Stroke clinics need a powered exoskeleton for the left leg. It bends and stretches the hip and knee of patients who are relearning to rise from a stool and to walk. The buyer is a distributor that hires equipment to clinics, so one device fits many patients, and a therapist resets it between sessions.

It assists the wearer and does not carry them. Many patients drag their toes, so a dropped foot must be lifted, in the wearer's own shoe. If power fails, the leg must not drop freely, yet a helper must be able to bend it by hand. One fault must not defeat the emergency stop (IEC 80601-2-78). Use is indoors, with wiping down between patients.

The maker is a small medical device firm with assembly, electronics and sewing rooms. It buys castings, mouldings, sheet metal, composites, machining, printed parts, forgings, textiles and coatings.

| Need | Target or limit |
|---|---|
| Hip, knee flexion | -20 to 120°, 0 to 120° |
| Torque at each joint | 42 N·m rated, 52 N·m peak |
| Joint speed | 180°/s |
| Held out level | shank and foot, 4.5 kg |
| Supply | 24 V, 60 W mean, 2 h a charge |
| Mass | 7.5 kg at most |
| Depth beside the hip joint, from the skin | 95 mm at most |
| Hip to knee; knee to floor | 390–430 mm; 450–510 mm |
| Hip breadth | 360–440 mm |
| Girths: hips, chest | 950–1,150; 900–1,200 mm |
| Girths: thigh, calf | 420–530; 350–410 mm |
| Volume | 100 a year |
| Build cost | €9,000, with €20,000 of tooling in all |

The designer's answer:

**What 52 N·m does to a leg and a trunk**

The knee's torque reaches the shin through a cuff 175 mm below the joint: 52 / 0.175 = 297 N. That cuff can be set 20 mm higher, which makes 335 N.

With both drives at peak on a straight leg, the thigh cuff reacts both: (52 + 0.297 × 575) / 0.276 = 807 N. With the shortest thigh and the high shank cuff it is 904 N.

The trunk must hold about 139 N·m at the belt. A belt 120 mm high would need a couple of nearly 1.2 kN at its edges. A back plate with a chest harness acts 289 mm above the belt and needs 481 N. The belt then takes about 1,050 N fore and aft. The harness costs mass and dressing time, but it stays.

On the longest target leg, the centre of shank and foot lies about 250 mm below the knee, or 680 mm from the hip. Holding their 4.5 kg level takes 30 N·m. The device's own thigh and shank add about 14 N·m, so the hip needs 44 N·m, more than its rated 42 but within its peak.

**Motors at the joints**

Motors in a back pack, pulling cables, would lighten the leg. On a 50 mm pulley radius the cable carries 1,040 N, and half a turn of sheath at a friction of 0.1 loses about 27% of it. Motors at the joints win.

Both drive housings sit on the thigh, with their outputs facing the leg. The hip output carries an arm to the pelvis and the knee output carries the shank spar. Only one cable then crosses a joint, and the knee motor's mass stays off the shank. Hip and knee use the same drive, which halves the number of different machined pieces in the drives and serves the cost aim.

**A drive that fits beside the hip**

A flat frameless motor gives 0.75 N·m at 10 A. Through an 80:1 strain wave set at 70% efficiency that is 42 N·m; 12.4 A gives 52 N·m. At 2,400 rpm the joint turns at 180°/s. A 50:1 set would give only 26 N·m, and 120:1 only 120°/s.

The gear is rated at 44 N·m and 96 N·m peak. The output turns in one crossed roller bearing, 70 × 100 × 13. The cuffs tilt the hip joint with about 53 N·m, or 0.6 kN over the 84 mm roller circle, against a 27.7 kN rating.

Depth decides the packing. The gear cup reaches 6 mm into the output bearing, and the motor surrounds its own two bearings, 13.5 mm long together. From hip pad to drum face this makes 83.5 mm. End to end, the same parts would need 103 mm and break the limit.

The housing is milled from 7075, with its gear and bearing seats cut from one side. Eight M4 screws on a 56 mm circle hold each link. At 4 kN each and a friction of 0.15 they grip 134 N·m.

**Stops, and a leg that must not drop**

Each link meets a hard polyurethane buffer 5° before metal. A runaway drive is caught at about 140 N·m, inside the gear's momentary 179 N·m. That exceeds the screws' grip by 6 N·m, which the two 4 mm dowels hold: about 0.1 kN each, or 9 MPa in shear.

A brake would lock the leg against a helper. Instead, each drive board shorts its motor windings when the bridge is off. The turning motor switches this damper on itself, so it works without supply.

**Carrying the force round the limb**

An all-nylon thigh bracket, 8 mm thick and 79 mm wide, would see 69 N·m / 843 mm³ = 82 MPa, more than sintered nylon stands. A bent 7075 core therefore lies inside each bracket. The thigh's is 6 mm thick and bears 194 MPa at its bolt holes, against a yield of 460 MPa. Bends in the cores, wing and back frame have inner radii of five to six thicknesses, because hard 7075 cracks in tight ones. Handbooks ask for still more in cold-bent plate this thick, so these pieces are bent soft and hardened to T6 afterwards. Quenching warps them, so they are then straightened, and their holes are cut last.

Each cuff has a padded band on one side of the limb and a padded tongue under the strap on the other, because the drives push both ways.

The cuffs act about 100 mm beside the thigh spar and twist it with some 60 N·m. A 3 mm web would see about 317 MPa in shear, above the 266 MPa or so at which 7075 yields in shear, so the upper spar's web is 8 mm.

**Setting it for the next patient**

- The thigh telescopes from 380 to 440 mm in 10 mm steps. Its four M5 screws are reached from the leg side with the covers on.
- The pelvic wing draws out by 45 mm.
- The hip arm bolts to the wing through a 10 mm grid, which sets the hip axis over a range of 30 mm in height and 30 mm fore and aft.

These three settings take twelve screws, whose nylon locking patches wear with reuse. That a therapist can manage this between sessions isn't shown: the time must be tested, and a lock chosen that lasts. Slots would be quicker to set. Four clamped M4 screws, though, grip only 43 N·m, and the joint sees about 123 N·m. Four fitted shoulder screws in reamed holes carry it in shear. The arm is tempered steel, 6 mm thick. Its estimated stresses, 110 MPa plus up to 235 MPa sideways, would leave little margin in aluminium.

An elastic stirrup under the arch lifts the foot. Its buckle suits knee heights of 445 to 520 mm.

**Covers without moulds**

There are 17 different nylon pieces. Even at €4,000 a mould they would take €68,000, over three times the tooling allowance. They are sintered in PA12, mostly with 2 mm walls, and all but the battery tray are painted. Hooks, wells and undercuts then cost nothing extra. Plates are laser-cut and bent, cuff shells are ABS sheet bent hot, and pads and straps are cut flat.

**Power and one cable**

The back case holds a 25.2 V, 6 Ah pack: 151 Wh against the 120 Wh needed. An 8 mm cable carries 7 A, the data bus and a separate logic supply past the hip. A gland clamps it at the thigh. Inside, a free loop pays out as the thigh lengthens. Each contact of the stop button opens its own switch in the motor supply, while logic stays alive.

**Building and opening it**

Each drive is built on the bench. Rotor and motor go in first, then the gear; the output group slides in from the leg side, and the board goes on last. Both drives are bolted to the spars and wired, then covered. Links and cuffs follow. Four screws and one plug join the leg to the pelvis. A drum cap levers off to expose its board.

**Check against the brief**

| Target | Verdict |
|---|---|
| Joint range | Missed. Buffers take the last 5° before metal. The hip's rear metal stop is therefore at -25°, but the others are at the asked angles: hip free from -20 to 115°, knee from 5 to 115°. The knee is driven only to 105°, to leave finger room. Both flexion stops must move 5° outward, and the thigh cuff must then clear belt and shank at 125°; would the buyer accept the 5° lost at the straight knee? |
| Torque | 52 N·m peak to be tested, as it needs all of the 70% efficiency assumed for the gear. It is missed at a straight or half-bent knee, where the controller caps it; would the buyer accept that? 42 N·m missed as a lasting torque: the closed drum cannot shed its heat without pause, so it is given in bursts. A longer, heavier motor must be worked out to run cooler in the 11.5 mm of depth left |
| Speed | Missed at the end of a charge: 180°/s at 24 V, about 158°/s at 21 V. The motor must be wound for 2,400 rpm at 21 V, at a seventh more current, which the drive boards must bear. On a full pack's 29.4 V it could then run away at 252°/s, with a heavier rotor, so the buffers must be worked out again to stay inside the gear's 179 N·m |
| Limb held level | Missed: the longest leg needs 44 N·m against 42 rated, and shorter ones little less, so the limb is held only in bursts. The wearer's thigh is not carried as well. The longer motor must last at 44 N·m and what its own weight at the knee adds, and the gear, rated at 44 N·m, must be checked for that load |
| Supply | 2.5 h at 60 W by capacity; real draw to be tested |
| Mass | Missed: about 8.5 kg estimated. Slimmer output bearings can save part of the 1 kg, but the longer motors add to it; will the buyer accept the rest? |
| Depth | Met, 83.5 mm |
| Lengths, hip breadth | Met: 380–440, 445–520 and 355–445 mm |
| Girths | Met: hips 930–1,170, chest 850–1,250, thigh 405–545, calf 340–425 mm |
| Foot lift | About 2.5 N·m against 1 N·m; to be tested |
| Power failure | To be tested. The damper slows a fall and does not prevent one: under half of an 80 kg wearer the knee folds in an estimated 2.6 s, and under the full weight in 1.3 s. The longer motor will damp harder, so it must be tested whether a helper can still bend the leg by hand. The manual therefore allows use only under an overhead fall harness, which must be tested for fit with the device's own straps. No change still asked for here is in the model below yet; the fall harness's test, the finger room, the torque cap's values, the back frame's life and the pricing hold up its release |
| Stop, standard | Two separate switches; to be tested |
| Wiping down | Covers are painted; fabric and foam to be tested |
| Volume | Suits 100 a year without moulds |
| Cost | Not costed: build and tooling must be priced against €9,000 and €20,000 before release. The shared drive and mould-free pieces serve it |

Other weak spots:

- Only firmware enforces the 105° knee limit. The thigh cuff must be reshaped, and the shank cuff reshaped or moved down, to leave finger room in every setting, even at the new metal stop of 125°, so that the knee can be driven to 120°.
- Both joints at rated torque and full speed want 377 W before winding losses, and the supply gives about 353 W for one second. The power board's 14 A limit must rise, with fuse and leg connector to suit; or would the buyer accept slower joints when both work hard?
- With both drives stalled on a straight leg, the front of the thigh bears an estimated 68 kPa, or 76 kPa at the 904 N of the shortest thigh. A knee bent by 45° only eases the 807 N to (52 + 0.297 × (400 × cos 45° + 175)) / 0.276 = 681 N. The controller therefore caps the knee's torque by its angle, lowest when straight, at values still to be tested.
- The back frame may reach 300 MPa at its notches, and fatigue is untested. Walking reverses up to two fifths of that with each stride, so the frame's life must be worked out before release, and the frame thickened or its notches eased if it falls short.

design.py (build123d, millimetres) builds the pieces and their assembly, and ends with product, the parts list, where each made piece names the folder of its shop programs. Its other words: bodies: what moves as one, the first standing still; joins: how the copies of a body hold; joints: a tree, each at 0 in the pose drawn; stops: copies that meet at the end of a range; couples: gears, screws, belts and cables; order: each copy with the way it comes from, and how far; show: about six seconds of the product at work; stands: false if it is held, hung or bolted down; mounted: what a wall, door or bench holds; bends: pressed aside as the other moves; yearly: how many are made in a year; spec: the ratings, loads, sizes and flows of such a product; drives: what moves each axis; tools: tool points with their payload; unit: two parts of one bought reducer or screw; harnesses: wires and cables with their ends, holds and runs, cut to length; tolerances: datums, sizes and fits that matter, by piece. Part 1 of 4:

FILE: design.py
"""One-sided hip and knee exoskeleton for the left leg."""
import functools
import math

from build123d import *


# Every link has z along the joint axes, outward from the drives' output faces.
# Thigh and shank have x down the limb and y to the rear; pelvis and back case have x to the rear and y up.

# Skeleton
THIGH_L, SHANK_L = 400, 350
KNEE_HEIGHT = 470  # the foot strap lies on the floor
HALF_WIDTH = 190  # wearer's middle to the output faces, with the wing at its narrowest
PELVIS_LEAN, HIP_FLEXION, KNEE_FLEXION = 22, 91, 78
HIP_RANGE, KNEE_RANGE = (-25, 120), (0, 120)  # metal stops, in flexion from upright standing; buffers take the last 5 degrees

# Fastenings
CLEAR = {3: 3.4, 4: 4.5, 5: 5.5}  # ISO 273 medium
PITCH = {3: 0.5, 4: 0.7, 5: 0.8}
SINK = 2.24  # ISO 10642 head over thread diameter
BUTTON_HEAD = {3: (5.7, 1.65, 2), 4: (7.6, 2.2, 2.5), 5: (9.5, 2.75, 3)}  # ISO 7380: diameter, height, key
INSERT_L = {3: 5, 4: 6}
LEAD = 0.4  # lead-in chamfer
SLIP = 0.02  # off the diameter of a pilot
BOND = 0.04  # on the diameter of a bonded seat
PRESS = 0.03
REAM = 0.2  # left on a diameter for the reamer

# Output bearing: crossed rollers 70 x 100 x 13
ROLLER_BORE, ROLLER_OD, ROLLER_W, ROLLER_PITCH, ROLLER_D = 70, 100, 13, 84.2, 4.9
ROLLER_Z = 4
ROLLER_TOP = ROLLER_Z + ROLLER_W
NIP = 0.15  # the outer race's seat is this much short, so that the stop ring presses even a race that is 0.08 under width
CLAMP_D, CLAMP_SCREWS, CLAMP_TURN = 78, 4, 22.5
OUTPUT_PCD, OUTPUT_SCREWS = 56, 8
OUTPUT_DOWEL_L, OUTPUT_DOWEL_TURN = 16, 67.5
OUTPUT_DOWEL_ZONE = 0.02  # position of each dowel hole to the joint's axis
PILOT_D, PILOT_L = 40, 3
FLANGE_ROOM, FLANGE_COLLAR, FLANGE_COLLAR_T = 65, 76, 2
ORING_BORE, ORING_CORD, ORING_STEP = 90, 1.5, 1.2

# Short cup strain wave set, size 25
RATIO = 80
GEAR_Z, GEAR_L = 11, 17
GEAR_TOP = GEAR_Z + GEAR_L
RING_OD, RING_W, RING_PCD, RING_SCREWS = 85, 7, 79, 12
RING_Z = GEAR_TOP - RING_W
FLEX_OD, FLEX_WALL = 63, 0.8
FLEX_BOSS, FLEX_BOSS_T, FLEX_BORE, FLEX_PCD, FLEX_SCREWS = 40, 3, 20, 30, 8
FLEX_PIN_D, FLEX_PIN_L, FLEX_PINS = 3, 8, 4
FLEX_PIN_Z = GEAR_Z + FLEX_BOSS_T - FLEX_PIN_L
FLEX_THREAD_L, FLEX_REAM_L, RUN_OUT = 9, 5.5, 2  # blind holes, so that the flange keeps the grease in
PLUG_Z, PLUG_D, PLUG_T = 7, 39, 1.5
PLUG_TOP = GEAR_Z + FLEX_BOSS_T + PLUG_T
WAVE_Z, WAVE_L, WAVE_BORE, WAVE_HUB = 20.5, 8, 10, 20
KEY_W, KEY_L, KEY_DEPTH = 3, 6, 1.8  # DIN 6885 A

# Rotor, on two 6901 bearings
BALL_BORE, BALL_OD, BALL_W, BALL_SPLIT, BALL_D = 12, 24, 6, 15.8, 3.2
SEAL_Z, SEAL_W = 29, 4
BORE_CLIP_Z, BORE_CLIP_T, BORE_GROOVE_D = 33.3, 1.2, 25.2  # DIN 472
SHAFT_CLIP_T, SHAFT_GROOVE_D = 1, 9.6  # DIN 471
CLIP_PLAY = 0.1
SHIM_BORE, SHIM_T = 17, 1  # DIN 988, picked at assembly to leave the rotor an end float of 0.05 at most
COLLAR_D, COLLAR_T = 15, 1.5
BALL_Z = [BORE_CLIP_Z + BORE_CLIP_T + SHIM_T + k * (BALL_W + COLLAR_T) for k in (0, 1)]
SHAFT_Z, SHAFT_TOP, SHAFT_BORE = 18, 55, 3.6
BELL_FLOOR, BELL_BORE, BELL_ROOM, BELL_COLLAR = 51, 10, 36, 43
ROD_D, ROD_HOLE = 3, 3.05
ROD_BUSH_D, ROD_BUSH_L, ROD_BUSH_Z = 4.5, 3, 49  # steadies the rod and closes the hollow shaft against grease

# Frameless motor 70 x 10 and its cup
STATOR_OD, STATOR_BORE, STACK_L, STATOR_RIM, WINDING_H, STATOR_SLOTS = 70, 51, 10, 2, 5, 18
ROTOR_BORE, ROTOR_OVER, AIR_GAP, ROTOR_POLES = 40, 2, 0.6, 20
STACK_Z = 37.5
CUP_OD, CUP_MOUTH, CUP_RIM_Z, CUP_TOP = 74, 56, 55, 59.6
CUP_FLANGE, CUP_FLANGE_T, CUP_PCD = 89, 2.5, 81
CUP_TURNS = (20, 75, 135, 195, 255, 315)  # one screw is off pitch, so that the cup fits one way only
LEAD_HOLE_D, LEAD_HOLE_Z, LEAD_TURNS = 7, 51.2, (110, 90)  # for the phases and for the sensors
BUSH_BORE, BUSH_L = 5.8, 5
PAD_T, BOARD_SHIM_D, BOARD_SHIM_T = 0.5, 6, 0.4  # the board goes solid on four shims, and squeezes its pad by a fifth

# Drive housing
HOUSING_D, HOUSING_STEP_Z = 105, 20
GEARCASE_D, GEARCASE_TOP = 91, 34
REGISTER_D, REGISTER_Z, REGISTER_PLAY = 73, 31.5, 0.12
RELIEF_D = 68
BOSS_D, BOSS_LIP, BOSS_TOP = 29, 21, 50.5
EAR_R, EAR_D = 53.5, 7
CUTTER_R = 4.5  # inside corners
LUG_END, LUG_Z = 99, 11
LUG_MID, LUG_PITCH, LUG_GAUGE = 77, 30, 24
DOWEL_D, DOWEL_L = 4, 12
DOWEL_HOLE = DOWEL_D - PRESS  # undersize reamer
DOWEL_SLIP_HOLE = 4.05  # oversize reamer, so that any link or spar slips over the m6 dowels of any drive

# End stops
STOP_RING_D, STOP_RING_BORE, STOP_RING_T = 118, 85, 3
STOP_RING_Z = ROLLER_Z - STOP_RING_T
STOP_RING_TURNS = (15, 45, 80, 152, 190, 225, 270, 315)  # uneven screws, so that the ring fits one way only
STOP_EDGE = 20  # from a link's middle line to the edge that strikes
HORN_H, HORN_WALL, HORN_CORNER = 8, 3, 3.5
HORN_FROM, HORN_TO = 52, 68  # the block behind a buffer, in degrees from the link at its stop
BUFFER_TURN = 5  # the link meets the buffer so far ahead of the metal
GUARD_D, GUARD_SCREW_TURN, GUARD_RECESS = 124, 157.5, (9, 0.6)
HIP_PAD_D, HIP_PAD_T = 110, 4

# Drive board
BOARD_T = 1.6
BOARD_Z = CUP_TOP + BOARD_SHIM_T
BOARD_D, BOARD_PCD = 114, 65
NOTCH_W, NOTCH_R = 11, 48
POWER_PLUG_AT, BUS_PLUG_AT, MOTOR_PLUG_AT = (50, 7), (46, 19), (-46, 0)
SENSOR_PLUG_R, SENSOR_PLUG_TURN = 49, 66
SHELL_TURN = 45  # four shell screws, and four board screws under the same angles

# Encoders
CHIP_FACE = BOARD_Z - 1.1  # of both sensor chips, under the board
TRACK_OD, TRACK_BORE, TRACK_T, TRACK_GAP = 32, 24, 1.5, 0.5  # the rotor's 44-pole ring, whose chip allows a gap of 0.8
TRACK_TOP = CHIP_FACE - TRACK_GAP
BELL_TOP = TRACK_TOP - TRACK_T
MAGNET_D, MAGNET_T, MAGNET_GAP = 6, 2, 0.7  # the output's solid disc gives 60 mT, where its chip wants 35 to 70
MAGNET_Z = CHIP_FACE - MAGNET_GAP - MAGNET_T
HOLDER_D, HOLDER_FLOOR, HOLDER_RIM, HOLDER_STEM, MAGNET_SEAT = 7.6, 0.8, 1.5, 3.8, 6.05
ROD_SHOULDER, ROD_TOP, ROD_TIP_D, ROD_TIP_HOLE = 52.5, 55.5, 2, 2.05

# Drums and link covers
WALL, SEAM = 2, 0.3
DRUM_D, DRUM_FACE, DRUM_BEVEL, DRUM_BLEND = 130, 69, 6, 6
DRUM_BACK, DRUM_BACK_D, DRUM_TAPER_Z = 5, 120, 15
CAP_Z, CAP_LIP = 55, 3
CAP_CROWN_T, CAP_CROWN_D, CAP_CROWN_END, CAP_POST_D, CAP_POST_GAP = 4.5, 66, 84, 7, 0.15
HOOK_W, HOOK_T, HOOK_Z, BEAD_Z, BEAD_H = 12, 1.3, 36.5, 41, 1.2
HOOK_NIP, CAP_KEY_W = 0.2, 4  # the hooks stay bent by this much
PRY_W, PRY_H = 8, 1.2
TAB_W, TAB_T = 9, 3
NECK_END, NECK_BLEND = 71, 3.8
LINK_W, LINK_BACK, LINK_FACE, LINK_R = 55, 8.5, 51, 10
SLEEVE_FROM, SLEEVE_TO, SLEEVE_STEP = 172, 314, 2.5
UPPER_COVER_END = 220
POST_D, POST_HOLE_D, HEAD_ROOM, POST_GRIP = 9.5, 11, 6.4, 11
UPPER_POSTS, LOWER_POSTS = (LUG_MID, 107, 150), (252, THIGH_L - LUG_MID)
SHANK_W, SHANK_BACK, SHANK_FACE, SHANK_R, SHANK_CORNER = 59, -10.5, 14, 8, 5
SHANK_POSTS = (78, 128, 222, 305)

# Cable entry on the leg side of the thigh
CABLE_D = 8
ENTRY, ENTRY_TURN, ENTRY_L, ENTRY_D, ENTRY_BORE = (111, 19, -3), -45, 36, 25, 12
GLAND_D, GLAND_PITCH, GLAND_IN, GLAND_OUT, GLAND_KEY = 16, 1.5, 8, 25, 19  # M16 x 1.5 to EN 60423
PANEL_NUT_T = 3

# Spars
SPAR_W, SPAR_WALL, SPAR_FROM = 45, 3, 56
SPAR_TOP = HOUSING_STEP_Z + SPAR_WALL
UPPER_WEB = 8  # thick, because the cuffs push 100 mm beside the spar and twist it
UPPER_TOP = HOUSING_STEP_Z + UPPER_WEB
TONGUE_W = SPAR_W - 2 * SPAR_WALL - 0.2
UPPER_SPAR_END, TONGUE_FROM, LOWER_SPAR_FROM = 220, 134, 247
LENGTH_BOLTS, LENGTH_HOLES = (180, 210), range(140, 231, 10)  # thigh lengths of 380 to 440, set from the leg side with the covers on
CLINCH_HOLE, M5_HEAD_ROOM = 6.4, 10.5
WIRE_WINDOW = (128, 22, 26)  # middle, length, width
TIE_X, TIE_Y, TIE_GAUGE = (107, 279), 12.5, 8  # cable ties, each through two holes in a web
SHANK_SPAR_W, SHANK_SPAR_TIP, SHANK_SPAR_T, SHANK_SPAR_END = 2 * STOP_EDGE, 32, 8, 345
SHANK_WINDOWS = [(59, 18, 22), (103, 34, 26), (263.5, 67, 22)]
ROOT_D, ROOT_BLEND, ROOT_SEAT = 70, 10, 6  # of hip arm and shank spar; the seat is the metal under the heads of the output screws

# Cuffs
WEB_W, WEB_T, WEB_R = 50, 1.5, 2.3  # webbing, and the tightest fold on its middle line
PLY = WEB_T + 0.2  # from one layer of webbing to the next
SLOT_L, SLOT_W = 52, 3.5
CUFF_L, CUFF_T, CUFF_CORNER, CUFF_BEND = 79, 8, 19, 24
CUFF_BLOCK, CUFF_BOLT_PITCH, CUFF_BOLT_GAUGE = (38, 42), 20, 28  # the shank cuff can be set one pitch up or down
CUFF_SPACER_BORE, CUFF_SPACER_D = 5.3, 10
CORE_L, CORE_RIM, CORE_SLOT_W, END_SLOT = 70, 2.5, 4.5, 9
THIGH_CUFF = dict(x=276, z=-3, seat=LUG_Z, tip=-71, far=69, slots=(-34, -44, -53), screws=-26.5,
                  deep=-118, core=6, bend=36, end_screws=-78, covered=LOWER_POSTS[:1])  # the band's end and its metal core
SHANK_CUFF = dict(x=175, z=-15, seat=-SHANK_SPAR_T, tip=57, far=-58, slots=(35, 46), screws=-30,
                  deep=-105, core=4, bend=20, end_screws=-72, covered=())  # the metal core
LINER_L, LINER_T, FOAM_T = 72, 2, 6
THIGH_LINER = dict(start=-38, leaves=-85, radius=65, wrap=60, run=25, limb=-80, buckle=(-28, -137), turn=-45, tongue_tip=36)  # for girths of 405 to 545
SHANK_LINER = dict(start=30, leaves=-80, radius=50, wrap=90, run=23, limb=-75, buckle=(59, -80), turn=-98, tongue_tip=8)  # for girths of 340 to 425
CUFF_TONGUE_L, CUFF_TONGUE_T, CUFF_TONGUE_BEND, CUFF_TONGUE_CORNER = 100, 1.5, 25, 8  # the thigh's round tip clears the belt in full flexion
STRAP_MEETS, STRAP_SEAM = 32, (42, 60)  # degrees round a shell at which its strap comes to lie on it, and is sewn to itself
FOOT_STRAP_W, FOOT_STRAP_TURN = 25, -32
FOOT_STRAP_AT, FOOT_SCREW_PITCH, FOOT_STEP_X, FOOT_STEP_Z = (335, 6), 13, 318, -4
STIRRUP_DROP, STIRRUP_W, STIRRUP_BEND, STIRRUP_END = 146, 88, 18, -8
FOOT_BUCKLE_AT, FOOT_BUCKLE_TURN, FOOT_TAIL = (62, -52), -52, (36, -40)  # the tail turns, and ends, so far along the buckle
# Side-release buckles by strap width: width, thickness, length, socket length, slot, bar, wall, mouth
BUCKLES = {50: (57, 10, 78, 51, 4.6, 5, 1.8, 9), 25: (31, 8, 49, 31, 3.5, 3.2, 1.4, 6)}

# Hip arm and pelvic wing
GRID, GRID_HOLE = 10, 5  # reamed H7 for fitted screws
WING_GRID_ZONE, NUT_PLATE_ZONE = 0.02, 0.05  # position of each hole in its pattern, so that all four screws go in at every setting
SHOULDER_L, SHOULDER_THREAD_L = 12, 8  # the screws end flush in the nut plate
ARM_W, ARM_L, ARM_T, ARM_CORNER = 35, 151, ROOT_SEAT, 9
ARM_SHOULDER = (56, 62)  # the edges that strike the stops run out here
ARM_GRID, ARM_GRID_MID = (7, 3), 110
WING_T, WING_W, WING_Y, WING_NOSE, WING_BEND = 8, 57, 125, -29, 49
WING_GRID, WING_GRID_MID = (6, 4), -15
TAG_HOLE, ARM_TAG, WING_TAG = 2, 70, -50  # small holes beyond the grids
BAND_LOW, BAND_NECK, BAND_HIGH = 35, 97, 120  # edges of the wing, up the back case
BAND_X = 9  # front face of the wing behind the wearer
BAND_END, WIDTH_HOLES = 38, range(47, 108, 15)  # the wing draws out by 15, 30 or 45, for hips of 355 to 445
NUT_PLATE, NUT_PLATE_T = (32, 42), 6
SHOE_X, SHOE_Y, SHOE_CORNER = (-35, 19), (101, 155), 7
RUNNER_X, RUNNER_Y, RUNNER, RUNNER_HEAD, RUNNER_HEAD_T = -22, 150, (20, 5), (20, 15), 2
RUNNER_TRAVEL = 75  # 45 for the hips' width, 30 for the arm's place in the grid
WING_PAD, WING_PAD_AT = (60, 56), (-38, 146)

# Back case, frame and plate
CASE_AT, CASE_LEAN = (101, 86), 25
CASE_H, CASE_D, CASE_SPLIT, CASE_R = 160, 80, 44, 3
CASE_W, CASE_WALL = 160, 2.5
CASE_NOSE = 8
PRY_SLIT = (1.2, 19, 2)  # in the lid's seam: width, length, depth
PLATE_Y, PLATE_LEAN, PLATE_T, PLATE_FOOT = 137, 30, 14, 5
PLATE_H, PLATE_CORNER = 275, 22
CHEST_Y, CHEST_DEPTH, CHEST_PULL_Y = 195, 200, 230  # the four straps meet on the breastbone; their pull acts higher
UNDER_ARM = dict(turn=-20, reach=165, bend=72, screws=(50, 65), buckle=69)  # from the breastbone, below level; at the side it lies 340 to 380 above the hip
OVER_SHOULDER = dict(turn=50, reach=130, bends=(55, 30), screws=(78, 93), holes=range(33, 94, 15), width=40)  # lets out by 45
YOKE_D, CHEST_PAD, CHEST_PAD_DROP = 80, (166, 84), 4
BACK_PADS, BACK_PAD_W, BACK_PAD_T = [(23, 73), (105, PLATE_H - 15)], 146, 8
FRAME_T, FRAME_END, FRAME_BEND, FRAME_RELIEF = 8, 120, 52, 18
SPINE_W, SPINE_TIP, SPINE_TAPER, SPINE_L = 80, 36, 20, 215
SPINE_WINDOWS = [(55, 46, 26), (152, 100, 22)]  # middle, length, width
SPINE_SCREWS = [(89, -15), (89, 15)]  # between the pads
FRAME_ROWS = (47, 108)
FRAME_SCREWS, WING_TAPS = ([(y, z) for y in FRAME_ROWS for z in row] for row in (WIDTH_HOLES[-2:], WIDTH_HOLES))
CASE_SCREWS = [(y, j * z) for y, z in ((44, 16), (85, 28)) for j in (-1, 1)]
BELT_SCREWS = [(y, z) for y in (48, 98) for z in (-30, 30)]  # the lower two go through the hip straps
LID_SCREWS = [(y, z) for y in (8, 152) for z in (-72, 72)]
LID_HOLE = 3.8  # takes up the scatter of two sintered pieces across the lid; the case's tongues locate it
TRAY_SCREWS = [(y, z) for y in (74, 128) for z in (-56, 56)]
BATTERY, BATTERY_Y, TRAY_X, TRAY_T = (39, 70, 132), 101, 31, 3  # 7S2P of 18650 cells
BATTERY_PAD, BATTERY_PAD_Z, BATTERY_PAD_T, BATTERY_PAD_FITTED = (7, 60), 45, 3, 2  # two strips hold the pack against its latches with 50 N
LATCH_W = 20
DECK_X = 23  # underside of both boards
POWER_BOARD, POWER_AT = (84, 56), (34, 8)
CONTROL_BOARD, CONTROL_AT = (64, 48), (116, 8)
BOARD_EDGE = 4  # screw holes from a board's edges
LEG_SOCKET_AT, SOCKET_EAR = (40, 27), 11.5
SOCKET_WALL, SOCKET_BOSS, SOCKET_FLATS, SOCKET_RIB = 8, 18, 14, (4, 24)  # the wall is thick and ribbed round the socket
SOCKET_D, COUPLING_D = 16, 12  # M16 x 1 in the wall, M12 x 1 to IEC 61076-2
LEG_PLUG_D, LEG_PLUG_OUT, LEG_PLUG_L, LEG_PLUG_TURN = 15, 20, 92, -126
ROCKER_AT, ROCKER_CUT = (62, 16), (19.4, 13)
STOP_BUTTON_AT, STOP_BUTTON_D = (32, 42), 16
CHARGE_AT, CHARGE_D = (32, -48), 12  # M12 x 1
KEYS_AT, PUSH_KEY_D = [(62, 50), (62, 26)], 16  # stand up and walk, sit down; M16 x 1
SOUND_HOLES, SOUND_HOLE_D = [(y, z) for y in (110, 114, 118) for z in range(-48, -27, 4)], 2.5  # beside the sounder, and sheltered by the frame

# Waist belt
BELT_LOW, BELT_HIGH, BELT_T, BELT_BEND, BELT_X = 112, 232, 6, 45, -50
BELT_PANELS = [(45, 165, 125), (90, 162, 140), (125, 163, 120), (160, 143, 84)]  # angle from the rear, reach at the lower and the upper edge
BELT_OPENING, BELT_GAP = 22, 24  # along the front left panel; the buckles draw the gap shut
BELT_PLATE, BELT_PLATE_Y, BELT_PLATE_T, BELT_SPACER_D, BELT_SPACER_L = (84, 70), 73, 3, 8, 7
STIFFENER_T, STIFFENER_Y, STIFFENER_X = 1.5, (115, 190, 218), (-135, -104, -20)  # lower edge, top of the side fingers, top; and how far forward each reaches
FLAP_T, FLAP_Y, FLAP_X, FLAP_Z = 3, (116, 218), -118, 90  # lies under the buckles, and fills the gap when they are let out
# A buckle's tabs: from the opening to the belt's bend, the bend, the length beyond it. Both buckles let out by 240, for hips of 930 to 1170 and waists of 790 to 1030
WAIST_TAB, SOCKET_TAB, HIP_TAB = dict(flat=65, turn=32, lap=60), dict(flat=67, turn=32, lap=45), dict(flat=62, turn=30, lap=52)
BELT_BUCKLE_Y, HIP_STRAP_Y, HIP_STRAP_W, HIP_STRAP_GAP = 190, 130, 25, 92
LUMBAR_PAD = (120, 90)


def turned(x, y, angle):
    """A point of the plane, turned about the origin."""
    c, s = math.cos(math.radians(angle)), math.sin(math.radians(angle))
    return x * c - y * s, x * s + y * c


def moved(points, at, angle):
    """Points of the plane, turned and then shifted; a third number (a corner's radius) stays."""
    return [(at[0] + turned(x, y, angle)[0], at[1] + turned(x, y, angle)[1], *rest) for x, y, *rest in points]


THIGH_TURN = PELVIS_LEAN - 90 - HIP_FLEXION
KNEE = Location(Plane.XZ) * Pos(0, KNEE_HEIGHT, HALF_WIDTH) * Rot(0, 0, THIGH_TURN)
THIGH = KNEE * Pos(-THIGH_L, 0, 0)
SHANK = KNEE * Rot(0, 0, KNEE_FLEXION)
PELVIS = THIGH * Rot(0, 0, 90 + HIP_FLEXION)
CASE = PELVIS * Pos(*CASE_AT, -HALF_WIDTH) * Rot(0, 0, CASE_LEAN)
FRAME_X = BAND_X - FRAME_T
PLATE_AT = (FRAME_X + FRAME_T / 2, PLATE_Y)
PLATE_ON_CASE = Pos(*PLATE_AT) * Rot(0, 0, -PLATE_LEAN)
PLATE = CASE * PLATE_ON_CASE
BELT = PELVIS * Pos(BELT_X, 0, -HALF_WIDTH)
DRIVES = [THIGH, KNEE * Rot(0, 0, 180)]
OUTPUTS = [PELVIS * Rot(0, 0, 90), SHANK]
FLIP, TO_REAR, TO_FRONT = Rot(180, 0, 0), Rot(0, 90, 0), Rot(0, -90, 0)
UP = (Align.CENTER, Align.CENTER, Align.MIN)
DOWN = (Align.CENTER, Align.CENTER, Align.MAX)


# Features that many pieces share

def polar(pcd, count, start=0):
    return [turned(pcd / 2, 0, start + 360 * k / count) for k in range(count)]


def spread_round(pcd, angles):
    return [turned(pcd / 2, 0, angle) for angle in angles]


def corners(size):
    """Screw holes of a rectangular board."""
    return [(i * (size[0] / 2 - BOARD_EDGE), j * (size[1] / 2 - BOARD_EDGE)) for i in (-1, 1) for j in (-1, 1)]


LUG_BOLTS = [(LUG_MID + i * LUG_PITCH / 2, j * LUG_GAUGE / 2) for i in (-1, 1) for j in (-1, 1)]
LUG_DOWELS = [(LUG_MID, j * LUG_GAUGE / 2) for j in (-1, 1)]
KNEE_BOLTS, KNEE_DOWELS = (moved(points, (THIGH_L, 0), 180) for points in (LUG_BOLTS, LUG_DOWELS))
SLIDE_BOLTS, SLIDE_HOLES = ([(x, j * LUG_GAUGE / 2) for x in row for j in (-1, 1)] for row in (LENGTH_BOLTS, LENGTH_HOLES))
CUFF_BOLTS, CUFF_SETTINGS = ([(i * CUFF_BOLT_PITCH / 2, j * CUFF_BOLT_GAUGE / 2) for i in row for j in (-1, 1)] for row in ((-1, 1), (-3, -1, 1, 3)))
THIGH_CUFF_BOLTS, SHANK_CUFF_BOLTS = moved(CUFF_BOLTS, (THIGH_CUFF["x"], 0), 0), moved(CUFF_SETTINGS, (SHANK_CUFF["x"], 0), 0)
FOOT_SCREWS = moved([(0, j * FOOT_SCREW_PITCH / 2) for j in (-1, 1)], FOOT_STRAP_AT, FOOT_STRAP_TURN)
ARM_BOLTS = [(i * GRID, WING_Y + j * 1.5 * GRID) for i in (-1, 1) for j in (-1, 1)]
STOP_RING_HOLES, SHELL_HOLES = spread_round(2 * EAR_R, STOP_RING_TURNS), polar(2 * EAR_R, 4, SHELL_TURN)
EAR_HOLES = spread_round(2 * EAR_R, sorted({*STOP_RING_TURNS, *range(SHELL_TURN, 360, 90)}))
RING_HOLES, FLEX_HOLES, FLEX_PIN_HOLES = polar(RING_PCD, RING_SCREWS), polar(FLEX_PCD, FLEX_SCREWS), polar(FLEX_PCD, FLEX_PINS, 180 / FLEX_SCREWS)
CUP_HOLES, BOARD_HOLES = spread_round(CUP_PCD, CUP_TURNS), polar(BOARD_PCD, 4, SHELL_TURN)
OUTPUT_HOLES, CLAMP_HOLES = polar(OUTPUT_PCD, OUTPUT_SCREWS), polar(OUTPUT_PCD, CLAMP_SCREWS, CLAMP_TURN)
OUTPUT_DOWELS, GUARD_SCREWS = polar(OUTPUT_PCD, 2, OUTPUT_DOWEL_TURN), polar(OUTPUT_PCD, 2, GUARD_SCREW_TURN)
HORNS = [Pos(0, 0, STOP_RING_Z - HORN_H / 2) * Rot(0, 0, 180 + end) * side for end, side in zip(HIP_RANGE, (FLIP, Pos()))]
DECK_SCREWS = [(at[0] + y, at[1] - x) for size, at in ((POWER_BOARD, POWER_AT), (CONTROL_BOARD, CONTROL_AT)) for x, y in corners(size)]


def on_centre(row):
    return [(x, 0) for x in row]


def outline(points, plane=Plane.XY):
    """A closed sketch through (x, y) or (x, y, corner radius)."""
    area = sum(a[0] * b[1] - a[1] * b[0] for a, b in zip(points, [*points[1:], points[0]]))
    with BuildSketch(plane) as sketch:
        Polygon(*[p[:2] for p in (points if area > 0 else points[::-1])], align=None)
        for x, y, radius in (p for p in points if len(p) == 3):
            fillet(sketch.vertices().sort_by_distance((x, y, 0))[0], radius)
    return sketch.sketch


def chamfered(points):
    """The corners of a turned section; (r, z, c) is a corner broken by c."""
    out = []
    for before, here, after in zip([points[-1], *points], points, [*points[1:], points[0]]):
        for other in (before, after) if len(here) == 3 else ():
            share = here[2] / math.dist(here[:2], other[:2])
            out.append((here[0] + (other[0] - here[0]) * share, here[1] + (other[1] - here[1]) * share))
        if len(here) == 2:
            out.append(here)
    return out


def lathe_section(points):
    return outline(chamfered(points), Plane.XZ)


def discs(points, d, z=0, plane=Plane.XY):
    with BuildSketch(plane.offset(z)) as sketch:
        with Locations(*points):
            Circle(d / 2)
    return sketch.sketch


def drill(points, d, z0, z1, plane=Plane.XY):
    extrude(discs(points, d, z0, plane), amount=z1 - z0, mode=Mode.SUBTRACT)


def posts(points, d, z0, z1, plane=Plane.XY):
    extrude(discs(points, d, z0, plane), amount=z1 - z0)


def countersink(places, d, depth):
    with Locations(*places):
        CounterSinkHole(CLEAR[d] / 2, SINK * d / 2, depth, 90)


def pierce(places, d, reach):
    """Holes that reach so far to both sides of their places."""
    with Locations(*places):
        Cylinder(d / 2, 2 * reach, mode=Mode.SUBTRACT)


def above(points, z):
    """Places on a face that looks outward."""
    return [Pos(x, y, z) for x, y in points]


def below(points, z):
    """Places on a face that looks toward the leg."""
    return [Pos(x, y, z) * FLIP for x, y in points]


def behind(points, x):
    return [Pos(x, y, z) * TO_REAR for y, z in points]


def before(points, x):
    return [Pos(x, y, z) * TO_FRONT for y, z in points]


def beside(points, side):
    """The line that runs so far to the left of one through (x, y), and round (x, y, radius)."""
    spots = [Vector(*p[:2]) for p in points]
    ways = [(b - a).normalized() for a, b in zip(spots, spots[1:])]
    row = []
    for point, spot, into, onward in zip(points, spots, [ways[0], *ways], [*ways, ways[-1]]):
        corner = spot + Vector(-into.Y - onward.Y, into.X + onward.X) * side / (1 + into.dot(onward))
        row.append((corner.X, corner.Y, *[r - side * math.copysign(1, into.cross(onward).Z) for r in point[2:]]))
    return row


def band(points, thickness, plane=Plane.YZ):
    """The edge of a bent strip, about its middle line."""
    return outline(beside(points, thickness / 2) + beside(points, -thickness / 2)[::-1], plane)


# Drums and link covers

def link_section(x, grow=0.0, back=LINK_BACK):
    """Across the thigh cover, grown at the sides and the face, but not at the back."""
    half, face, radius = LINK_W / 2 + grow, LINK_FACE + grow, LINK_R + grow
    return outline([(-half, back), (half, back), (half, face, radius), (-half, face, radius)], Plane.YZ.offset(x))


def insert_posts(row, z0, z1):
    posts(on_centre(row), POST_D, z0, z1)
    drill(on_centre(row), 4, z0, z0 + INSERT_L[3] + 2)


def screw_wells(row, back, top=SPAR_TOP):
    """Wells in an inner cover, which bear on the spar's web."""
    posts(on_centre(row), POST_D, back, HOUSING_STEP_Z)
    drill(on_centre(row), HEAD_ROOM, back, top - POST_GRIP)
    drill(on_centre(row), CLEAR[3], back, HOUSING_STEP_Z)


def make_drum_shell():
    r, inner, back = DRUM_D / 2, DRUM_D / 2 - WALL, DRUM_BACK_D / 2
    with BuildPart() as shell:
        Cylinder(r, CAP_Z, rotation=(0, 0, 180), align=UP)
        extrude(link_section(0, back=0), amount=NECK_END)
        fillet([e for e in shell.edges() if all(abs(math.hypot((e @ t).X, (e @ t).Y) - r) < 0.01 and (e @ t).X > r / 2 for t in (0, 0.5, 1))], NECK_BLEND)
        with BuildPart(mode=Mode.SUBTRACT):  # the back tapers toward the leg
            Cylinder(NECK_END + LINK_R, DRUM_TAPER_Z, align=UP)
            with Locations((0, 0, DRUM_BACK)):
                Cone(back, r + 1, DRUM_TAPER_Z - DRUM_BACK, rotation=(0, 0, 180), align=UP, mode=Mode.SUBTRACT)
            extrude(link_section(0, NECK_BLEND), amount=NECK_END + 1, mode=Mode.SUBTRACT)
        bead = [(inner, BEAD_Z - BEAD_H), (inner - BEAD_H, BEAD_Z), (inner - BEAD_H, BEAD_Z + 1), (inner, BEAD_Z + 4)]
        revolve(outline([(0, DRUM_BACK), (back - WALL, DRUM_BACK), (inner, DRUM_TAPER_Z, 8), *bead, (inner, CAP_Z), (0, CAP_Z)], Plane.XZ), Axis.Z, mode=Mode.SUBTRACT)
        extrude(link_section(0, -WALL, 0), amount=NECK_END, mode=Mode.SUBTRACT)
        with BuildSketch(Plane.XY.offset(HOUSING_STEP_Z)):
            with PolarLocations(r, 4, SHELL_TURN):
                SlotCenterToCenter(2 * (r - EAR_R), TAB_W)
            Circle(r - WALL / 2, mode=Mode.INTERSECT)
        extrude(amount=TAB_T)
        drill(SHELL_HOLES, CLEAR[3], HOUSING_STEP_Z, HOUSING_STEP_Z + TAB_T)
        with Locations((-inner, 0, CAP_Z - SEAM)):  # a key, so that the cap can't turn
            Box(WALL + 1, CAP_KEY_W, 2 * CAP_LIP, align=DOWN)
    return shell.part


def make_drum_cap():
    r, inner, ceiling = DRUM_D / 2, DRUM_D / 2 - WALL, DRUM_FACE - WALL
    lip, arm = inner - SEAM, inner - BEAD_H - SEAM / 2
    with BuildPart() as cap:
        rim = [(r - DRUM_BEVEL, DRUM_FACE, DRUM_BLEND), (r, DRUM_FACE - DRUM_BEVEL, DRUM_BLEND), (r, CAP_Z + LEAD), (r - LEAD, CAP_Z)]
        skirt = [(lip, CAP_Z), (lip, CAP_Z - CAP_LIP + LEAD), (lip - LEAD, CAP_Z - CAP_LIP), (arm - HOOK_T, CAP_Z - CAP_LIP), (arm - HOOK_T, ceiling - 3), (arm - HOOK_T - 3, ceiling)]
        crown = [(CAP_CROWN_END / 2, ceiling), (CAP_CROWN_D / 2, DRUM_FACE - CAP_CROWN_T), (0, DRUM_FACE - CAP_CROWN_T)]
        revolve(outline([(0, DRUM_FACE), *rim, *skirt, *crown], Plane.XZ), Axis.Z)
        # A knock goes through the thick crown and four posts into the board's screws and the motor cup, and passes the board by
        posts(BOARD_HOLES, CAP_POST_D, BOARD_Z + BOARD_T + BUTTON_HEAD[3][1] + CAP_POST_GAP, ceiling)
        with Locations((r, 0, CAP_Z)):  # a notch over the neck, to lever the cap off
            Box(2 * WALL, PRY_W, PRY_H, align=UP, mode=Mode.SUBTRACT)
        with Locations((-inner, 0, CAP_Z)):
            Box(3 * WALL, CAP_KEY_W + 2 * SEAM, CAP_LIP, align=DOWN, mode=Mode.SUBTRACT)
        with BuildPart():  # four snap hooks, whose 45 degree backs draw the cap down and let go at about 30 N
            tip = BEAD_Z - BEAD_H + SEAM + HOOK_NIP
            hook = [(arm - HOOK_T, CAP_Z - CAP_LIP), (arm, CAP_Z - CAP_LIP), (arm, tip + lip - arm), (lip, tip), (lip, tip - 0.6), (arm - LEAD, HOOK_Z), (arm - HOOK_T, HOOK_Z)]
            revolve(outline(hook, Plane.XZ), Axis.Z)
            with BuildSketch():
                with PolarLocations(arm, 4, SHELL_TURN):
                    Rectangle(HOOK_W, HOOK_W)
            extrude(amount=CAP_Z, mode=Mode.INTERSECT)
    return cap.part


def make_upper_thigh_cover():
    start = NECK_END + SEAM
    with BuildPart() as cover:
        extrude(link_section(start), amount=UPPER_COVER_END - start)
        extrude(link_section(start, -WALL), amount=UPPER_COVER_END - start, mode=Mode.SUBTRACT)
        insert_posts(UPPER_POSTS, UPPER_TOP, LINK_FACE - WALL)
    return cover.part


def make_thigh_sleeve():
    end, back = THIGH_L - NECK_END - SEAM, LINK_BACK - SLEEVE_STEP
    with BuildPart() as sleeve:
        extrude(link_section(SLEEVE_FROM, SLEEVE_STEP, back), amount=SLEEVE_TO - SLEEVE_FROM)
        fillet([e for f in sleeve.faces().filter_by(Axis.X) for e in f.edges() if e.center().Z > back + 1], 1.2)
        extrude(link_section(SLEEVE_TO), amount=end - SLEEVE_TO)
        extrude(link_section(SLEEVE_FROM, SLEEVE_STEP - WALL, back), amount=SLEEVE_TO - WALL - SLEEVE_FROM, mode=Mode.SUBTRACT)
        extrude(link_section(SLEEVE_FROM, -WALL, back), amount=end - SLEEVE_FROM, mode=Mode.SUBTRACT)
        insert_posts(LOWER_POSTS[:1], SPAR_TOP, LINK_FACE + SLEEVE_STEP - WALL)
        insert_posts(LOWER_POSTS[1:], SPAR_TOP, LINK_FACE - WALL)
    return sleeve.part


ENTRY_PLACE = Pos(*ENTRY) * Rot(0, 0, ENTRY_TURN)


def drum_apron(x):
    """An inner cover's end, which closes the drum's back at its neck."""
    with BuildSketch(Plane.XY.offset(DRUM_BACK), mode=Mode.PRIVATE) as lip:
        with Locations((x, 0)):
            Circle(STOP_RING_D / 2 + SEAM + WALL)
        Rectangle(THIGH_L, LINK_W - 2 * (WALL + SEAM), align=(Align.MIN, Align.CENTER), mode=Mode.INTERSECT)
    extrude(lip.sketch, amount=LINK_BACK - DRUM_BACK)
    drill([(x, 0)], STOP_RING_D + 2 * SEAM, DRUM_BACK, LUG_Z)


def make_upper_inner_cover():
    mouth, rise = Plane(ENTRY_PLACE * Location(Plane.YZ)), LINK_BACK - ENTRY[2]
    with BuildPart() as cover:
        with BuildSketch(mouth):  # hood over the cable
            Circle(ENTRY_D / 2)
            Rectangle(ENTRY_D, rise, align=(Align.CENTER, Align.MIN))
        extrude(amount=ENTRY_L)
        fillet([e for e in cover.faces().sort_by(Axis(mouth.origin, mouth.z_dir))[-1].edges() if e.center().Z < LINK_BACK - 1], 3)
        with BuildSketch(Plane.XY.offset(LINK_BACK)):
            Rectangle(UPPER_COVER_END, LINK_W - 2 * (WALL + SEAM), align=(Align.MIN, Align.CENTER))
        extrude(amount=WALL)
        drum_apron(0)
        drill([(0, 0)], ENTRY_BORE, 0, ENTRY_L - WALL, mouth)
        drill([(0, 0)], GLAND_D + SEAM, 0, GLAND_IN + RUN_OUT, mouth)
        with BuildSketch(mouth.offset(CASE_WALL)):  # the gland's locknut drops in from inside, and can't turn
            RegularPolygon((GLAND_KEY + SEAM) / 2, 6, major_radius=False, rotation=30)
            Rectangle(GLAND_KEY + SEAM, rise + WALL, align=(Align.CENTER, Align.MIN))
        extrude(amount=PANEL_NUT_T + SEAM, mode=Mode.SUBTRACT)
        with Locations(ENTRY_PLACE * Pos(ENTRY_L - WALL, 0, 0)):
            Box(ENTRY_L - 2 * WALL - GLAND_IN - RUN_OUT, ENTRY_BORE - 1, rise + WALL, align=(Align.MAX, Align.CENTER, Align.MIN), mode=Mode.SUBTRACT)
        drill(SLIDE_BOLTS, M5_HEAD_ROOM, LINK_BACK, LUG_Z)
        screw_wells(UPPER_POSTS, LINK_BACK, UPPER_TOP)
    return cover.part


def make_lower_inner_cover():
    back, step, narrow = LINK_BACK - SLEEVE_STEP, SLEEVE_TO - WALL - SEAM, LINK_W - 2 * (WALL + SEAM)
    with BuildPart() as cover:
        side = [(SLEEVE_FROM, back), (SLEEVE_TO, back), (SLEEVE_TO, LINK_BACK), (THIGH_L, LINK_BACK), (THIGH_L, LINK_BACK + WALL), (step, LINK_BACK + WALL), (step, back + WALL), (SLEEVE_FROM, back + WALL)]
        extrude(outline(side, Plane.XZ), amount=narrow / 2, both=True)
        with Locations((SLEEVE_FROM, 0, back)):
            Box(step - SLEEVE_FROM, narrow + 2 * SLEEVE_STEP, WALL, align=(Align.MIN, Align.CENTER, Align.MIN))
        with BuildSketch(Plane.XY.offset(back)):  # ribs
            with Locations(*[((SLEEVE_FROM + SLEEVE_TO) / 2, j * 24.5) for j in (-1, 1)]):
                SlotOverall(SLEEVE_TO - SLEEVE_FROM - 10, 5)
        extrude(amount=-3.5)
        drum_apron(THIGH_L)
        with Locations((THIGH_CUFF["x"], 0, back)):
            Box(CUFF_BLOCK[0] + 1, CUFF_BLOCK[1] + 1, WALL, align=UP, mode=Mode.SUBTRACT)
        with BuildSketch(Plane.XY.offset(back)):  # the key reaches the length screws at every setting
            with Locations(*[(x + M5_HEAD_ROOM / 2, y) for x, y in SLIDE_HOLES[-2:]]):
                SlotOverall(SLEEVE_FROM, M5_HEAD_ROOM, align=(Align.MAX, Align.CENTER))
        extrude(amount=WALL, mode=Mode.SUBTRACT)
        screw_wells(LOWER_POSTS[:1], back)
        screw_wells(LOWER_POSTS[1:], LINK_BACK)
    return cover.part


def make_shank_cover():
    swing = DRUM_D + 1.6  # the cover's end runs round the knee drum
    with BuildPart() as cover:
        for inset, mode in ((0, Mode.ADD), (WALL, Mode.SUBTRACT)):
            half, face = SHANK_W / 2 - inset, SHANK_FACE - inset
            with BuildPart(mode=mode) as form:
                extrude(outline([(-half, SHANK_BACK), (half, SHANK_BACK), (half, face, SHANK_R - inset), (-half, face, SHANK_R - inset)], Plane.YZ), amount=SHANK_L - inset)
                fillet([e for e in form.faces().sort_by(Axis.X)[-1].edges() if e.center().Z > SHANK_BACK + 1], SHANK_CORNER - inset)
                drill([(0, 0)], swing + 2 * inset, LEAD if inset else SHANK_BACK, SHANK_FACE)
        insert_posts(SHANK_POSTS, 0, SHANK_FACE - WALL)
        with Locations((SHANK_L, -1, SHANK_BACK)):  # the foot strap leaves here
            Box(3 * WALL, FOOT_STRAP_W + 8, FOOT_STEP_Z + LEAD - SHANK_BACK, align=UP, mode=Mode.SUBTRACT)
    return cover.part


def guard_dish(neck):
    """Keeps fingers and clothes from a joint's stops, and the skin from its warm metal"""
    with BuildPart() as dish:
        for inset, mode in ((0, Mode.ADD), (WALL, Mode.SUBTRACT)):
            with BuildSketch(Plane.XY.offset(-LEAD)):
                Circle(GUARD_D / 2 - inset)
                Rectangle(DRUM_D, neck - 2 * inset, align=(Align.MIN, Align.CENTER))
                Circle(DRUM_D / 2 + LEAD + inset, mode=Mode.INTERSECT)
            extrude(amount=LEAD + (-SHANK_SPAR_T if inset else SHANK_BACK), mode=mode)
    return dish.part


def guard_holes():
    drill(OUTPUT_HOLES, GUARD_RECESS[0], -SHANK_SPAR_T - GUARD_RECESS[1], 0)
    countersink(below(GUARD_SCREWS, SHANK_BACK), 3, -SHANK_BACK)


def make_hip_inner_cover():
    with BuildPart() as cover:
        add(guard_dish(2 * (STOP_EDGE + SEAM + WALL)))
        Cylinder(GUARD_D / 2, -SHANK_BACK, align=DOWN, mode=Mode.INTERSECT)
        fillet(cover.edges().group_by(Axis.Z)[0], WALL)
        posts([(0, 0)], ROOT_D, -SHANK_SPAR_T, -ARM_T)
        drill([(0, 0)], PILOT_D + WALL, -SHANK_SPAR_T, -ARM_T)
        guard_holes()
    return cover.part


def make_hip_pad():
    with BuildPart() as pad:
        Cylinder(HIP_PAD_D / 2, HIP_PAD_T, align=UP)
        drill(GUARD_SCREWS, 8, 0, HIP_PAD_T)
    return pad.part


def shank_inner_cover(keep, gap):
    """The leg side of the shank is closed by two plates that meet under the cuff."""
    thick = -SHANK_SPAR_T - SHANK_BACK
    with BuildPart() as cover:
        add(guard_dish(SHANK_W))
        with BuildSketch(Plane.XY.offset(SHANK_BACK)):
            RectangleRounded(SHANK_L - WALL - SEAM, SHANK_W - 2 * (WALL + SEAM), SHANK_CORNER - WALL, align=(Align.MIN, Align.CENTER))
            with Locations((SHANK_CUFF["x"], 0)):
                Rectangle(CUFF_BLOCK[0] + 2 * CUFF_BOLT_PITCH + 1, CUFF_BLOCK[1] + 1, mode=Mode.SUBTRACT)
        extrude(amount=thick)
        guard_holes()
        drill(FOOT_SCREWS, 8, SHANK_BACK, 0)
        countersink(below(on_centre(SHANK_POSTS), SHANK_BACK), 3, thick)
        split(bisect_by=Plane.YZ.offset(SHANK_CUFF["x"] + gap), keep=keep)
    return cover.part


def make_knee_inner_cover():
    return shank_inner_cover(Keep.BOTTOM, -SEAM)


def make_ankle_inner_cover():
    return shank_inner_cover(Keep.TOP, SEAM)


# Cuffs, each about its own middle on the link
# A bent metal core lies in each white bracket. It is bolted to the spar on spacers and holds both ends of the strap, so that no plastic carries the drives' force.

def key_ways(x, z, covered, **_):
    """Holes through a cuff, to the cover screws that lie behind it"""
    for post in covered:
        drill([(post - x, 0)], HEAD_ROOM, z - CUFF_T - LINER_T - FOAM_T, z + CUFF_T / 2)


def shell_screws(z, far, screws, end_screws, **_):
    """Places on a core's inner face: two on the plate and two near the band's end."""
    side, row = math.copysign(1, far), (-CUFF_BOLT_PITCH / 2, CUFF_BOLT_PITCH / 2)
    return below([(x, screws) for x in row], z - CUFF_T / 2) + [Pos(x, far - side * CUFF_T / 2, end_screws) * Rot(90 * side, 0, 0) for x in row]


def strap_slots(width, z, far, deep, slots, **_):
    for plane in (*[Plane((0, y, z)) for y in slots], Plane((0, far, deep + END_SLOT), (1, 0, 0), (0, 1, 0))):
        with BuildSketch(plane, mode=Mode.PRIVATE) as slot:
            RectangleRounded(SLOT_L, width, 1)
        extrude(slot.sketch, amount=CUFF_T, both=True, mode=Mode.SUBTRACT)


def core_blank(play, z, tip, far, deep, core, bend, **_):
    """With play, it is the core's recess in the bracket."""
    side, inset = math.copysign(1, far), (CUFF_T - core + play) / 2
    start, y = tip + side * (CORE_RIM - play), far - side * inset
    with BuildPart() as blank:
        extrude(band([(start, z - inset), (y, z - inset, bend + (core - play) / 2), (y, deep - play)], core + play), amount=CORE_L / 2 + play, both=True)
        fillet(blank.edges().filter_by(Axis.Z).filter_by_position(Axis.Y, start - 1, start + 1), CUFF_CORNER - CORE_RIM + play)
    return blank.part


def spacer_length(z, seat, core, **_):
    return seat - z + CUFF_T / 2 - core


def cuff_core(cuff):
    with BuildPart() as core:
        add(core_blank(0, **cuff))
        fillet(core.edges().filter_by(Axis.Y).group_by(Axis.Z)[0], 6)
        strap_slots(CORE_SLOT_W, **cuff)
        pierce(above(CUFF_BOLTS, cuff["z"]), CLEAR[5], CUFF_T)
        pierce(shell_screws(**cuff), 3, CUFF_T)
        key_ways(**cuff)
    return core.part


def cuff_bracket(cuff):
    """A slotted strap plate that runs on as a hard band round one side of the limb."""
    z, tip, far, deep = (cuff[size] for size in ("z", "tip", "far", "deep"))
    top, under, half = z + CUFF_T / 2, z - CUFF_T / 2, math.copysign(CUFF_T / 2, far)
    with BuildPart() as bracket:
        side = [(tip, top), (far + half, top, CUFF_BEND + CUFF_T / 2), (far + half, deep), (far - half, deep), (far - half, under, cuff["bend"]), (tip, under)]
        extrude(outline(side, Plane.YZ), amount=CUFF_L / 2, both=True)
        fillet(bracket.edges().filter_by(Axis.Z).filter_by_position(Axis.Y, tip - 1, tip + 1), CUFF_CORNER)
        fillet(bracket.edges().filter_by(Axis.Y).group_by(Axis.Z)[0], CUFF_CORNER / 2)
        fillet([e for e in bracket.edges() if abs(e.center().X) > 1 or abs(e.center().Y - tip) < 0.1 or abs(e.center().Z - deep) < 0.1 if abs(e.length - CUFF_T) > 0.01], 1.2)
        with BuildSketch(Plane.XY.offset(top)):
            RectangleRounded(*CUFF_BLOCK, 3)
        extrude(amount=cuff["seat"] - top)
        add(core_blank(SEAM, **cuff), mode=Mode.SUBTRACT)
        strap_slots(SLOT_W, **cuff)
        drill(CUFF_BOLTS, CUFF_SPACER_D + SEAM, under, cuff["seat"])
        pierce(shell_screws(**cuff)[:2], CLEAR[3], CUFF_T)
        pierce(shell_screws(**cuff)[2:], CLEAR[3], 5)
        key_ways(**cuff)
    return bracket.part


def on_shell(cuff, liner, inset, angle, run=0.0):
    """The point so many degrees round a shell's far bend and then straight on, inset from its middle line."""
    y, z = turned(liner["radius"] - inset, -run, -angle)
    return cuff["far"] + math.copysign(1, cuff["far"]) * (y - liner["radius"] - (CUFF_T + LINER_T) / 2), liner["leaves"] + z


def round_shell(cuff, liner, inset, start, end):
    """The corner that follows that bend from one angle to another."""
    radius = liner["radius"] - inset
    return *on_shell(cuff, liner, inset, start, radius * math.tan(math.radians(end - start) / 2)), radius


def liner_line(cuff, liner, inset=0.0):
    """The middle line of a cuff's shell, or of what lies inset from it."""
    y, z = on_shell(cuff, liner, inset, 0)[0], cuff["z"] - (CUFF_T + LINER_T) / 2 - inset
    return [(liner["start"], z), (y, z, cuff["bend"] - LINER_T / 2 - inset), round_shell(cuff, liner, inset, 0, liner["wrap"]), on_shell(cuff, liner, inset, liner["wrap"], liner["run"])]


def cuff_layer(cuff, liner, inset, thickness, screw_hole):
    with BuildPart() as layer:
        extrude(band(liner_line(cuff, liner, inset), thickness), amount=LINER_L / 2, both=True)
        fillet([e for e in layer.edges() if abs(e.length - thickness) < 0.01], 6)
        pierce(above(CUFF_BOLTS, cuff["z"] - CUFF_T / 2), M5_HEAD_ROOM, LINER_T + FOAM_T)
        pierce(shell_screws(**cuff), screw_hole, LINER_T + FOAM_T)
        key_ways(**cuff)
    return layer.part


def cuff_shell(cuff, liner):
    return cuff_layer(cuff, liner, 0, LINER_T, CLEAR[3])


def cuff_pad(cuff, liner):
    return cuff_layer(cuff, liner, (LINER_T + FOAM_T) / 2, FOAM_T, HEAD_ROOM)


def by_buckle(cuff, liner, points):
    """Points of a buckle's frame, in that of its cuff."""
    return moved([(x, -math.copysign(1, cuff["far"]) * y, *rest) for x, y, *rest in points], liner["buckle"], liner["turn"])

def meeting(first, second, radius):
    """The corner between two lines, each through two points."""
    (a, b), (c, d) = ([Vector(*p[:2]) for p in line] for line in (first, second))
    corner = a + (b - a) * (c - a).cross(d - c).Z / (b - a).cross(d - c).Z
    return corner.X, corner.Y, radius


def band_strap(cuff, liner, corner, turn_up=0):
    """Sewn round the bar at the band's end; it runs over the shell and is set at the buckle, and its tail lies back along it."""
    def tangent(inset, angle):
        return [on_shell(cuff, liner, inset, angle, run) for run in (0, 1)]

    side, first = math.copysign(1, cuff["far"]), -(LINER_T + PLY) / 2
    second, third = first - PLY, first - 2 * PLY
    outside, end, slot = cuff["far"] + side * (CUFF_T / 2 + 1), cuff["deep"] - 1, cuff["deep"] + END_SLOT
    seam = [on_shell(cuff, liner, second, STRAP_SEAM[1], 3), round_shell(cuff, liner, second, *STRAP_SEAM)]
    loop = [meeting(tangent(second, STRAP_SEAM[0]), [(0, end), (1, end)], WEB_R), (outside, end, WEB_R), (outside, slot, WEB_R), meeting(tangent(first, STRAP_MEETS), [(0, slot), (1, slot)], WEB_R)]
    under, ladder = under_buckle(cuff, liner, 0, 1), by_buckle(cuff, liner, ladder_line(WEB_W, 1))
    way_out = [round_shell(cuff, liner, first, STRAP_MEETS, liner["wrap"]), meeting(tangent(first, liner["wrap"]), under, corner)]
    back, y = tangent(third, liner["wrap"]), outside + side * PLY
    tail = [meeting(back, [(y, 0), (y, 1)], 6), (y, end + turn_up)] if turn_up else [round_shell(cuff, liner, third, STRAP_SEAM[1] + 5, liner["wrap"]), on_shell(cuff, liner, third, STRAP_SEAM[1] + 5, -10)]
    return webbing([*seam, *loop, *way_out, *ladder[:-1], meeting(ladder[-2:], back, corner), *tail])


def socket_line(strap, tail):
    """In a buckle's frame: from under the socket, round its end bar and back onto itself, where it is bar-tacked."""
    _, thick, _, socket, *_ = BUCKLES[strap]
    x, low, high = buckle_slots(strap)[0], -WEB_T / 2, thick - WEB_T / 2
    return [(x, low, WEB_R), (x, high, WEB_R), (-socket - 1, high, WEB_R), (-socket - 7, low + PLY, WEB_R), (-socket - tail, low + PLY)]


def ladder_line(strap, tail):
    """In a buckle's frame: from under the plug, round its middle bar and out under the end bar, which locks it. Pulling the tail tightens it."""
    _, thick, _, _, slot, bar, _, _ = BUCKLES[strap]
    x, low, high = buckle_slots(strap)[1], -WEB_T / 2, thick + 0.2
    return [(x - slot - bar, low, WEB_R), (x - slot - bar, high, WEB_R), (x, high, WEB_R), (x, low + PLY, WEB_R), (x + tail, low + PLY)]


def buckle_slots(strap):
    """Along a closed buckle: the socket's slot and the plug's outer one."""
    _, _, length, socket, slot, bar, _, _ = BUCKLES[strap]
    return bar + slot / 2 - socket, length - socket - bar - slot / 2


def webbing(line, width=WEB_W, plane=Plane.YZ):
    with BuildPart() as strap:
        extrude(band(line, WEB_T, plane), amount=width / 2, both=True)
    return strap.part


def make_thigh_cuff_bracket():
    return cuff_bracket(THIGH_CUFF)


def make_shank_cuff_bracket():
    return cuff_bracket(SHANK_CUFF)


def make_thigh_cuff_core():
    return cuff_core(THIGH_CUFF)


def make_shank_cuff_core():
    return cuff_core(SHANK_CUFF)


def make_thigh_cuff_shell():
    return cuff_shell(THIGH_CUFF, THIGH_LINER)


def make_shank_cuff_shell():
    return cuff_shell(SHANK_CUFF, SHANK_LINER)


def make_thigh_cuff_pad():
    return cuff_pad(THIGH_CUFF, THIGH_LINER)


def make_shank_cuff_pad():
    return cuff_pad(SHANK_CUFF, SHANK_LINER)


def under_buckle(cuff, liner, *along):
    """Points on the middle line of the webbing under a cuff's buckle."""
    return by_buckle(cuff, liner, [(x, -WEB_T / 2) for x in along])


def thigh_front():
    """The strap's way from the plate over the front of the thigh, to the corner under the buckle."""
    outer, under = THIGH_CUFF["slots"][-1], THIGH_CUFF["z"] - CUFF_T / 2
    front = by_buckle(THIGH_CUFF, THIGH_LINER, socket_line(WEB_W, 0))[2][0] + PLY
    return [(outer, under - 24, 10), (front, under - 52, 40), meeting([(front, 0), (front, 1)], under_buckle(THIGH_CUFF, THIGH_LINER, 0, 1), 8)]


def make_thigh_strap():
    """Sewn round a bar of the strap plate, and round the buckle's socket."""
    (_, inner, outer), under = THIGH_CUFF["slots"], THIGH_CUFF["z"] - CUFF_T / 2
    top, sewn, fold = under + CUFF_T + 1, outer + PLY, by_buckle(THIGH_CUFF, THIGH_LINER, socket_line(WEB_W, 0)[:3])
    loop = [(sewn, under - 20), (sewn, under - 10, WEB_R), (inner, under - 2, WEB_R), (inner, top, WEB_R), (outer, top, WEB_R)]
    return webbing([*loop, *thigh_front(), *fold, (fold[-1][0], under - 63)])


def make_thigh_tail_strap():
    return band_strap(THIGH_CUFF, THIGH_LINER, 10, turn_up=60)


def make_shank_strap():
    return band_strap(SHANK_CUFF, SHANK_LINER, 20)


def shank_link_line():
    y, z, x = SHANK_CUFF["slots"][1], SHANK_CUFF["z"], buckle_slots(WEB_W)[0]
    top, high = z + CUFF_T / 2 + 1, BUCKLES[WEB_W][1] - WEB_T / 2
    bar = by_buckle(SHANK_CUFF, SHANK_LINER, [(x - 13, high, 6), (x, high, WEB_R), (x, -2, WEB_R)])
    by, bz, _ = bar[-1]
    lap = bz + by - y - PLY * math.sqrt(2)  # the ends overlap at 45 degrees and are sewn
    return [(y + 14, lap - 14), (y, lap, WEB_R), (y, top, WEB_R), (SHANK_CUFF["tip"] + 5, top, 6), *bar, (by - 14, bz + 14)]


def make_shank_buckle_link():
    return webbing(shank_link_line())


# A padded tongue lies under each cuff's strap and buckle, where the drives press in extension
# In rising at peak torque the calf bears 28 kPa and the front of the thigh 32; with both drives stalled on a straight leg, the thigh bears 68.

def thigh_tongue_line():
    start, front, corner = thigh_front()
    return [start[:2], front, (*corner[:2], CUFF_TONGUE_BEND), *under_buckle(THIGH_CUFF, THIGH_LINER, 29)]


def calf_tongue_line():
    lap, back = shank_link_line()[:2], under_buckle(SHANK_CUFF, SHANK_LINER, 0, 1)
    side = [on_shell(SHANK_CUFF, SHANK_LINER, -(LINER_T + PLY) / 2, SHANK_LINER["wrap"], SHANK_LINER["run"] + run) for run in (1, 2)]
    return [side[0], meeting(side, back, CUFF_TONGUE_BEND), meeting(back, lap, CUFF_TONGUE_BEND), lap[1][:2]]


def tongue_layer(line, liner, inset, thickness):
    with BuildPart() as layer:
        extrude(band(beside(line, (WEB_T + thickness) / 2 + inset), thickness), amount=CUFF_TONGUE_L / 2, both=True)
        for end, radius in ((line[0], CUFF_TONGUE_CORNER), (line[-1], liner["tongue_tip"])):
            across = layer.edges().filter_by(lambda e: abs(e.length - thickness) < 0.01)
            fillet(across.sort_by_distance((0, *end))[:2], radius)
    return layer.part


def make_thigh_tongue():
    return tongue_layer(thigh_tongue_line(), THIGH_LINER, 0, CUFF_TONGUE_T)


def make_thigh_tongue_pad():
    return tongue_layer(thigh_tongue_line(), THIGH_LINER, CUFF_TONGUE_T, FOAM_T)


def make_calf_tongue():
    return tongue_layer(calf_tongue_line(), SHANK_LINER, 0, CUFF_TONGUE_T)


def make_calf_tongue_pad():
    return tongue_layer(calf_tongue_line(), SHANK_LINER, CUFF_TONGUE_T, FOAM_T)


def folded(height):
    """The height of the next layer of a tail that is folded back."""
    return height + 2 * WEB_R + LEAD


def by_foot_buckle(points):
    return moved([(x, -y, *rest) for x, y, *rest in points], FOOT_BUCKLE_AT, FOOT_BUCKLE_TURN)


def over_instep(z, radius):
    """The corner between the webbing under the foot buckle and a run down the shank."""
    return meeting([(0, z), (1, z)], by_foot_buckle([(0, -WEB_T / 2), (1, -WEB_T / 2)]), radius)


def stirrup(line):
    with BuildPart() as strap:
        extrude(band(line, WEB_T, Plane.XZ), amount=FOOT_STRAP_W / 2, both=True)
        drill([(0, j * FOOT_SCREW_PITCH / 2) for j in (-1, 1)], CLEAR[3], -2 * WEB_T, 0)
    return strap.part
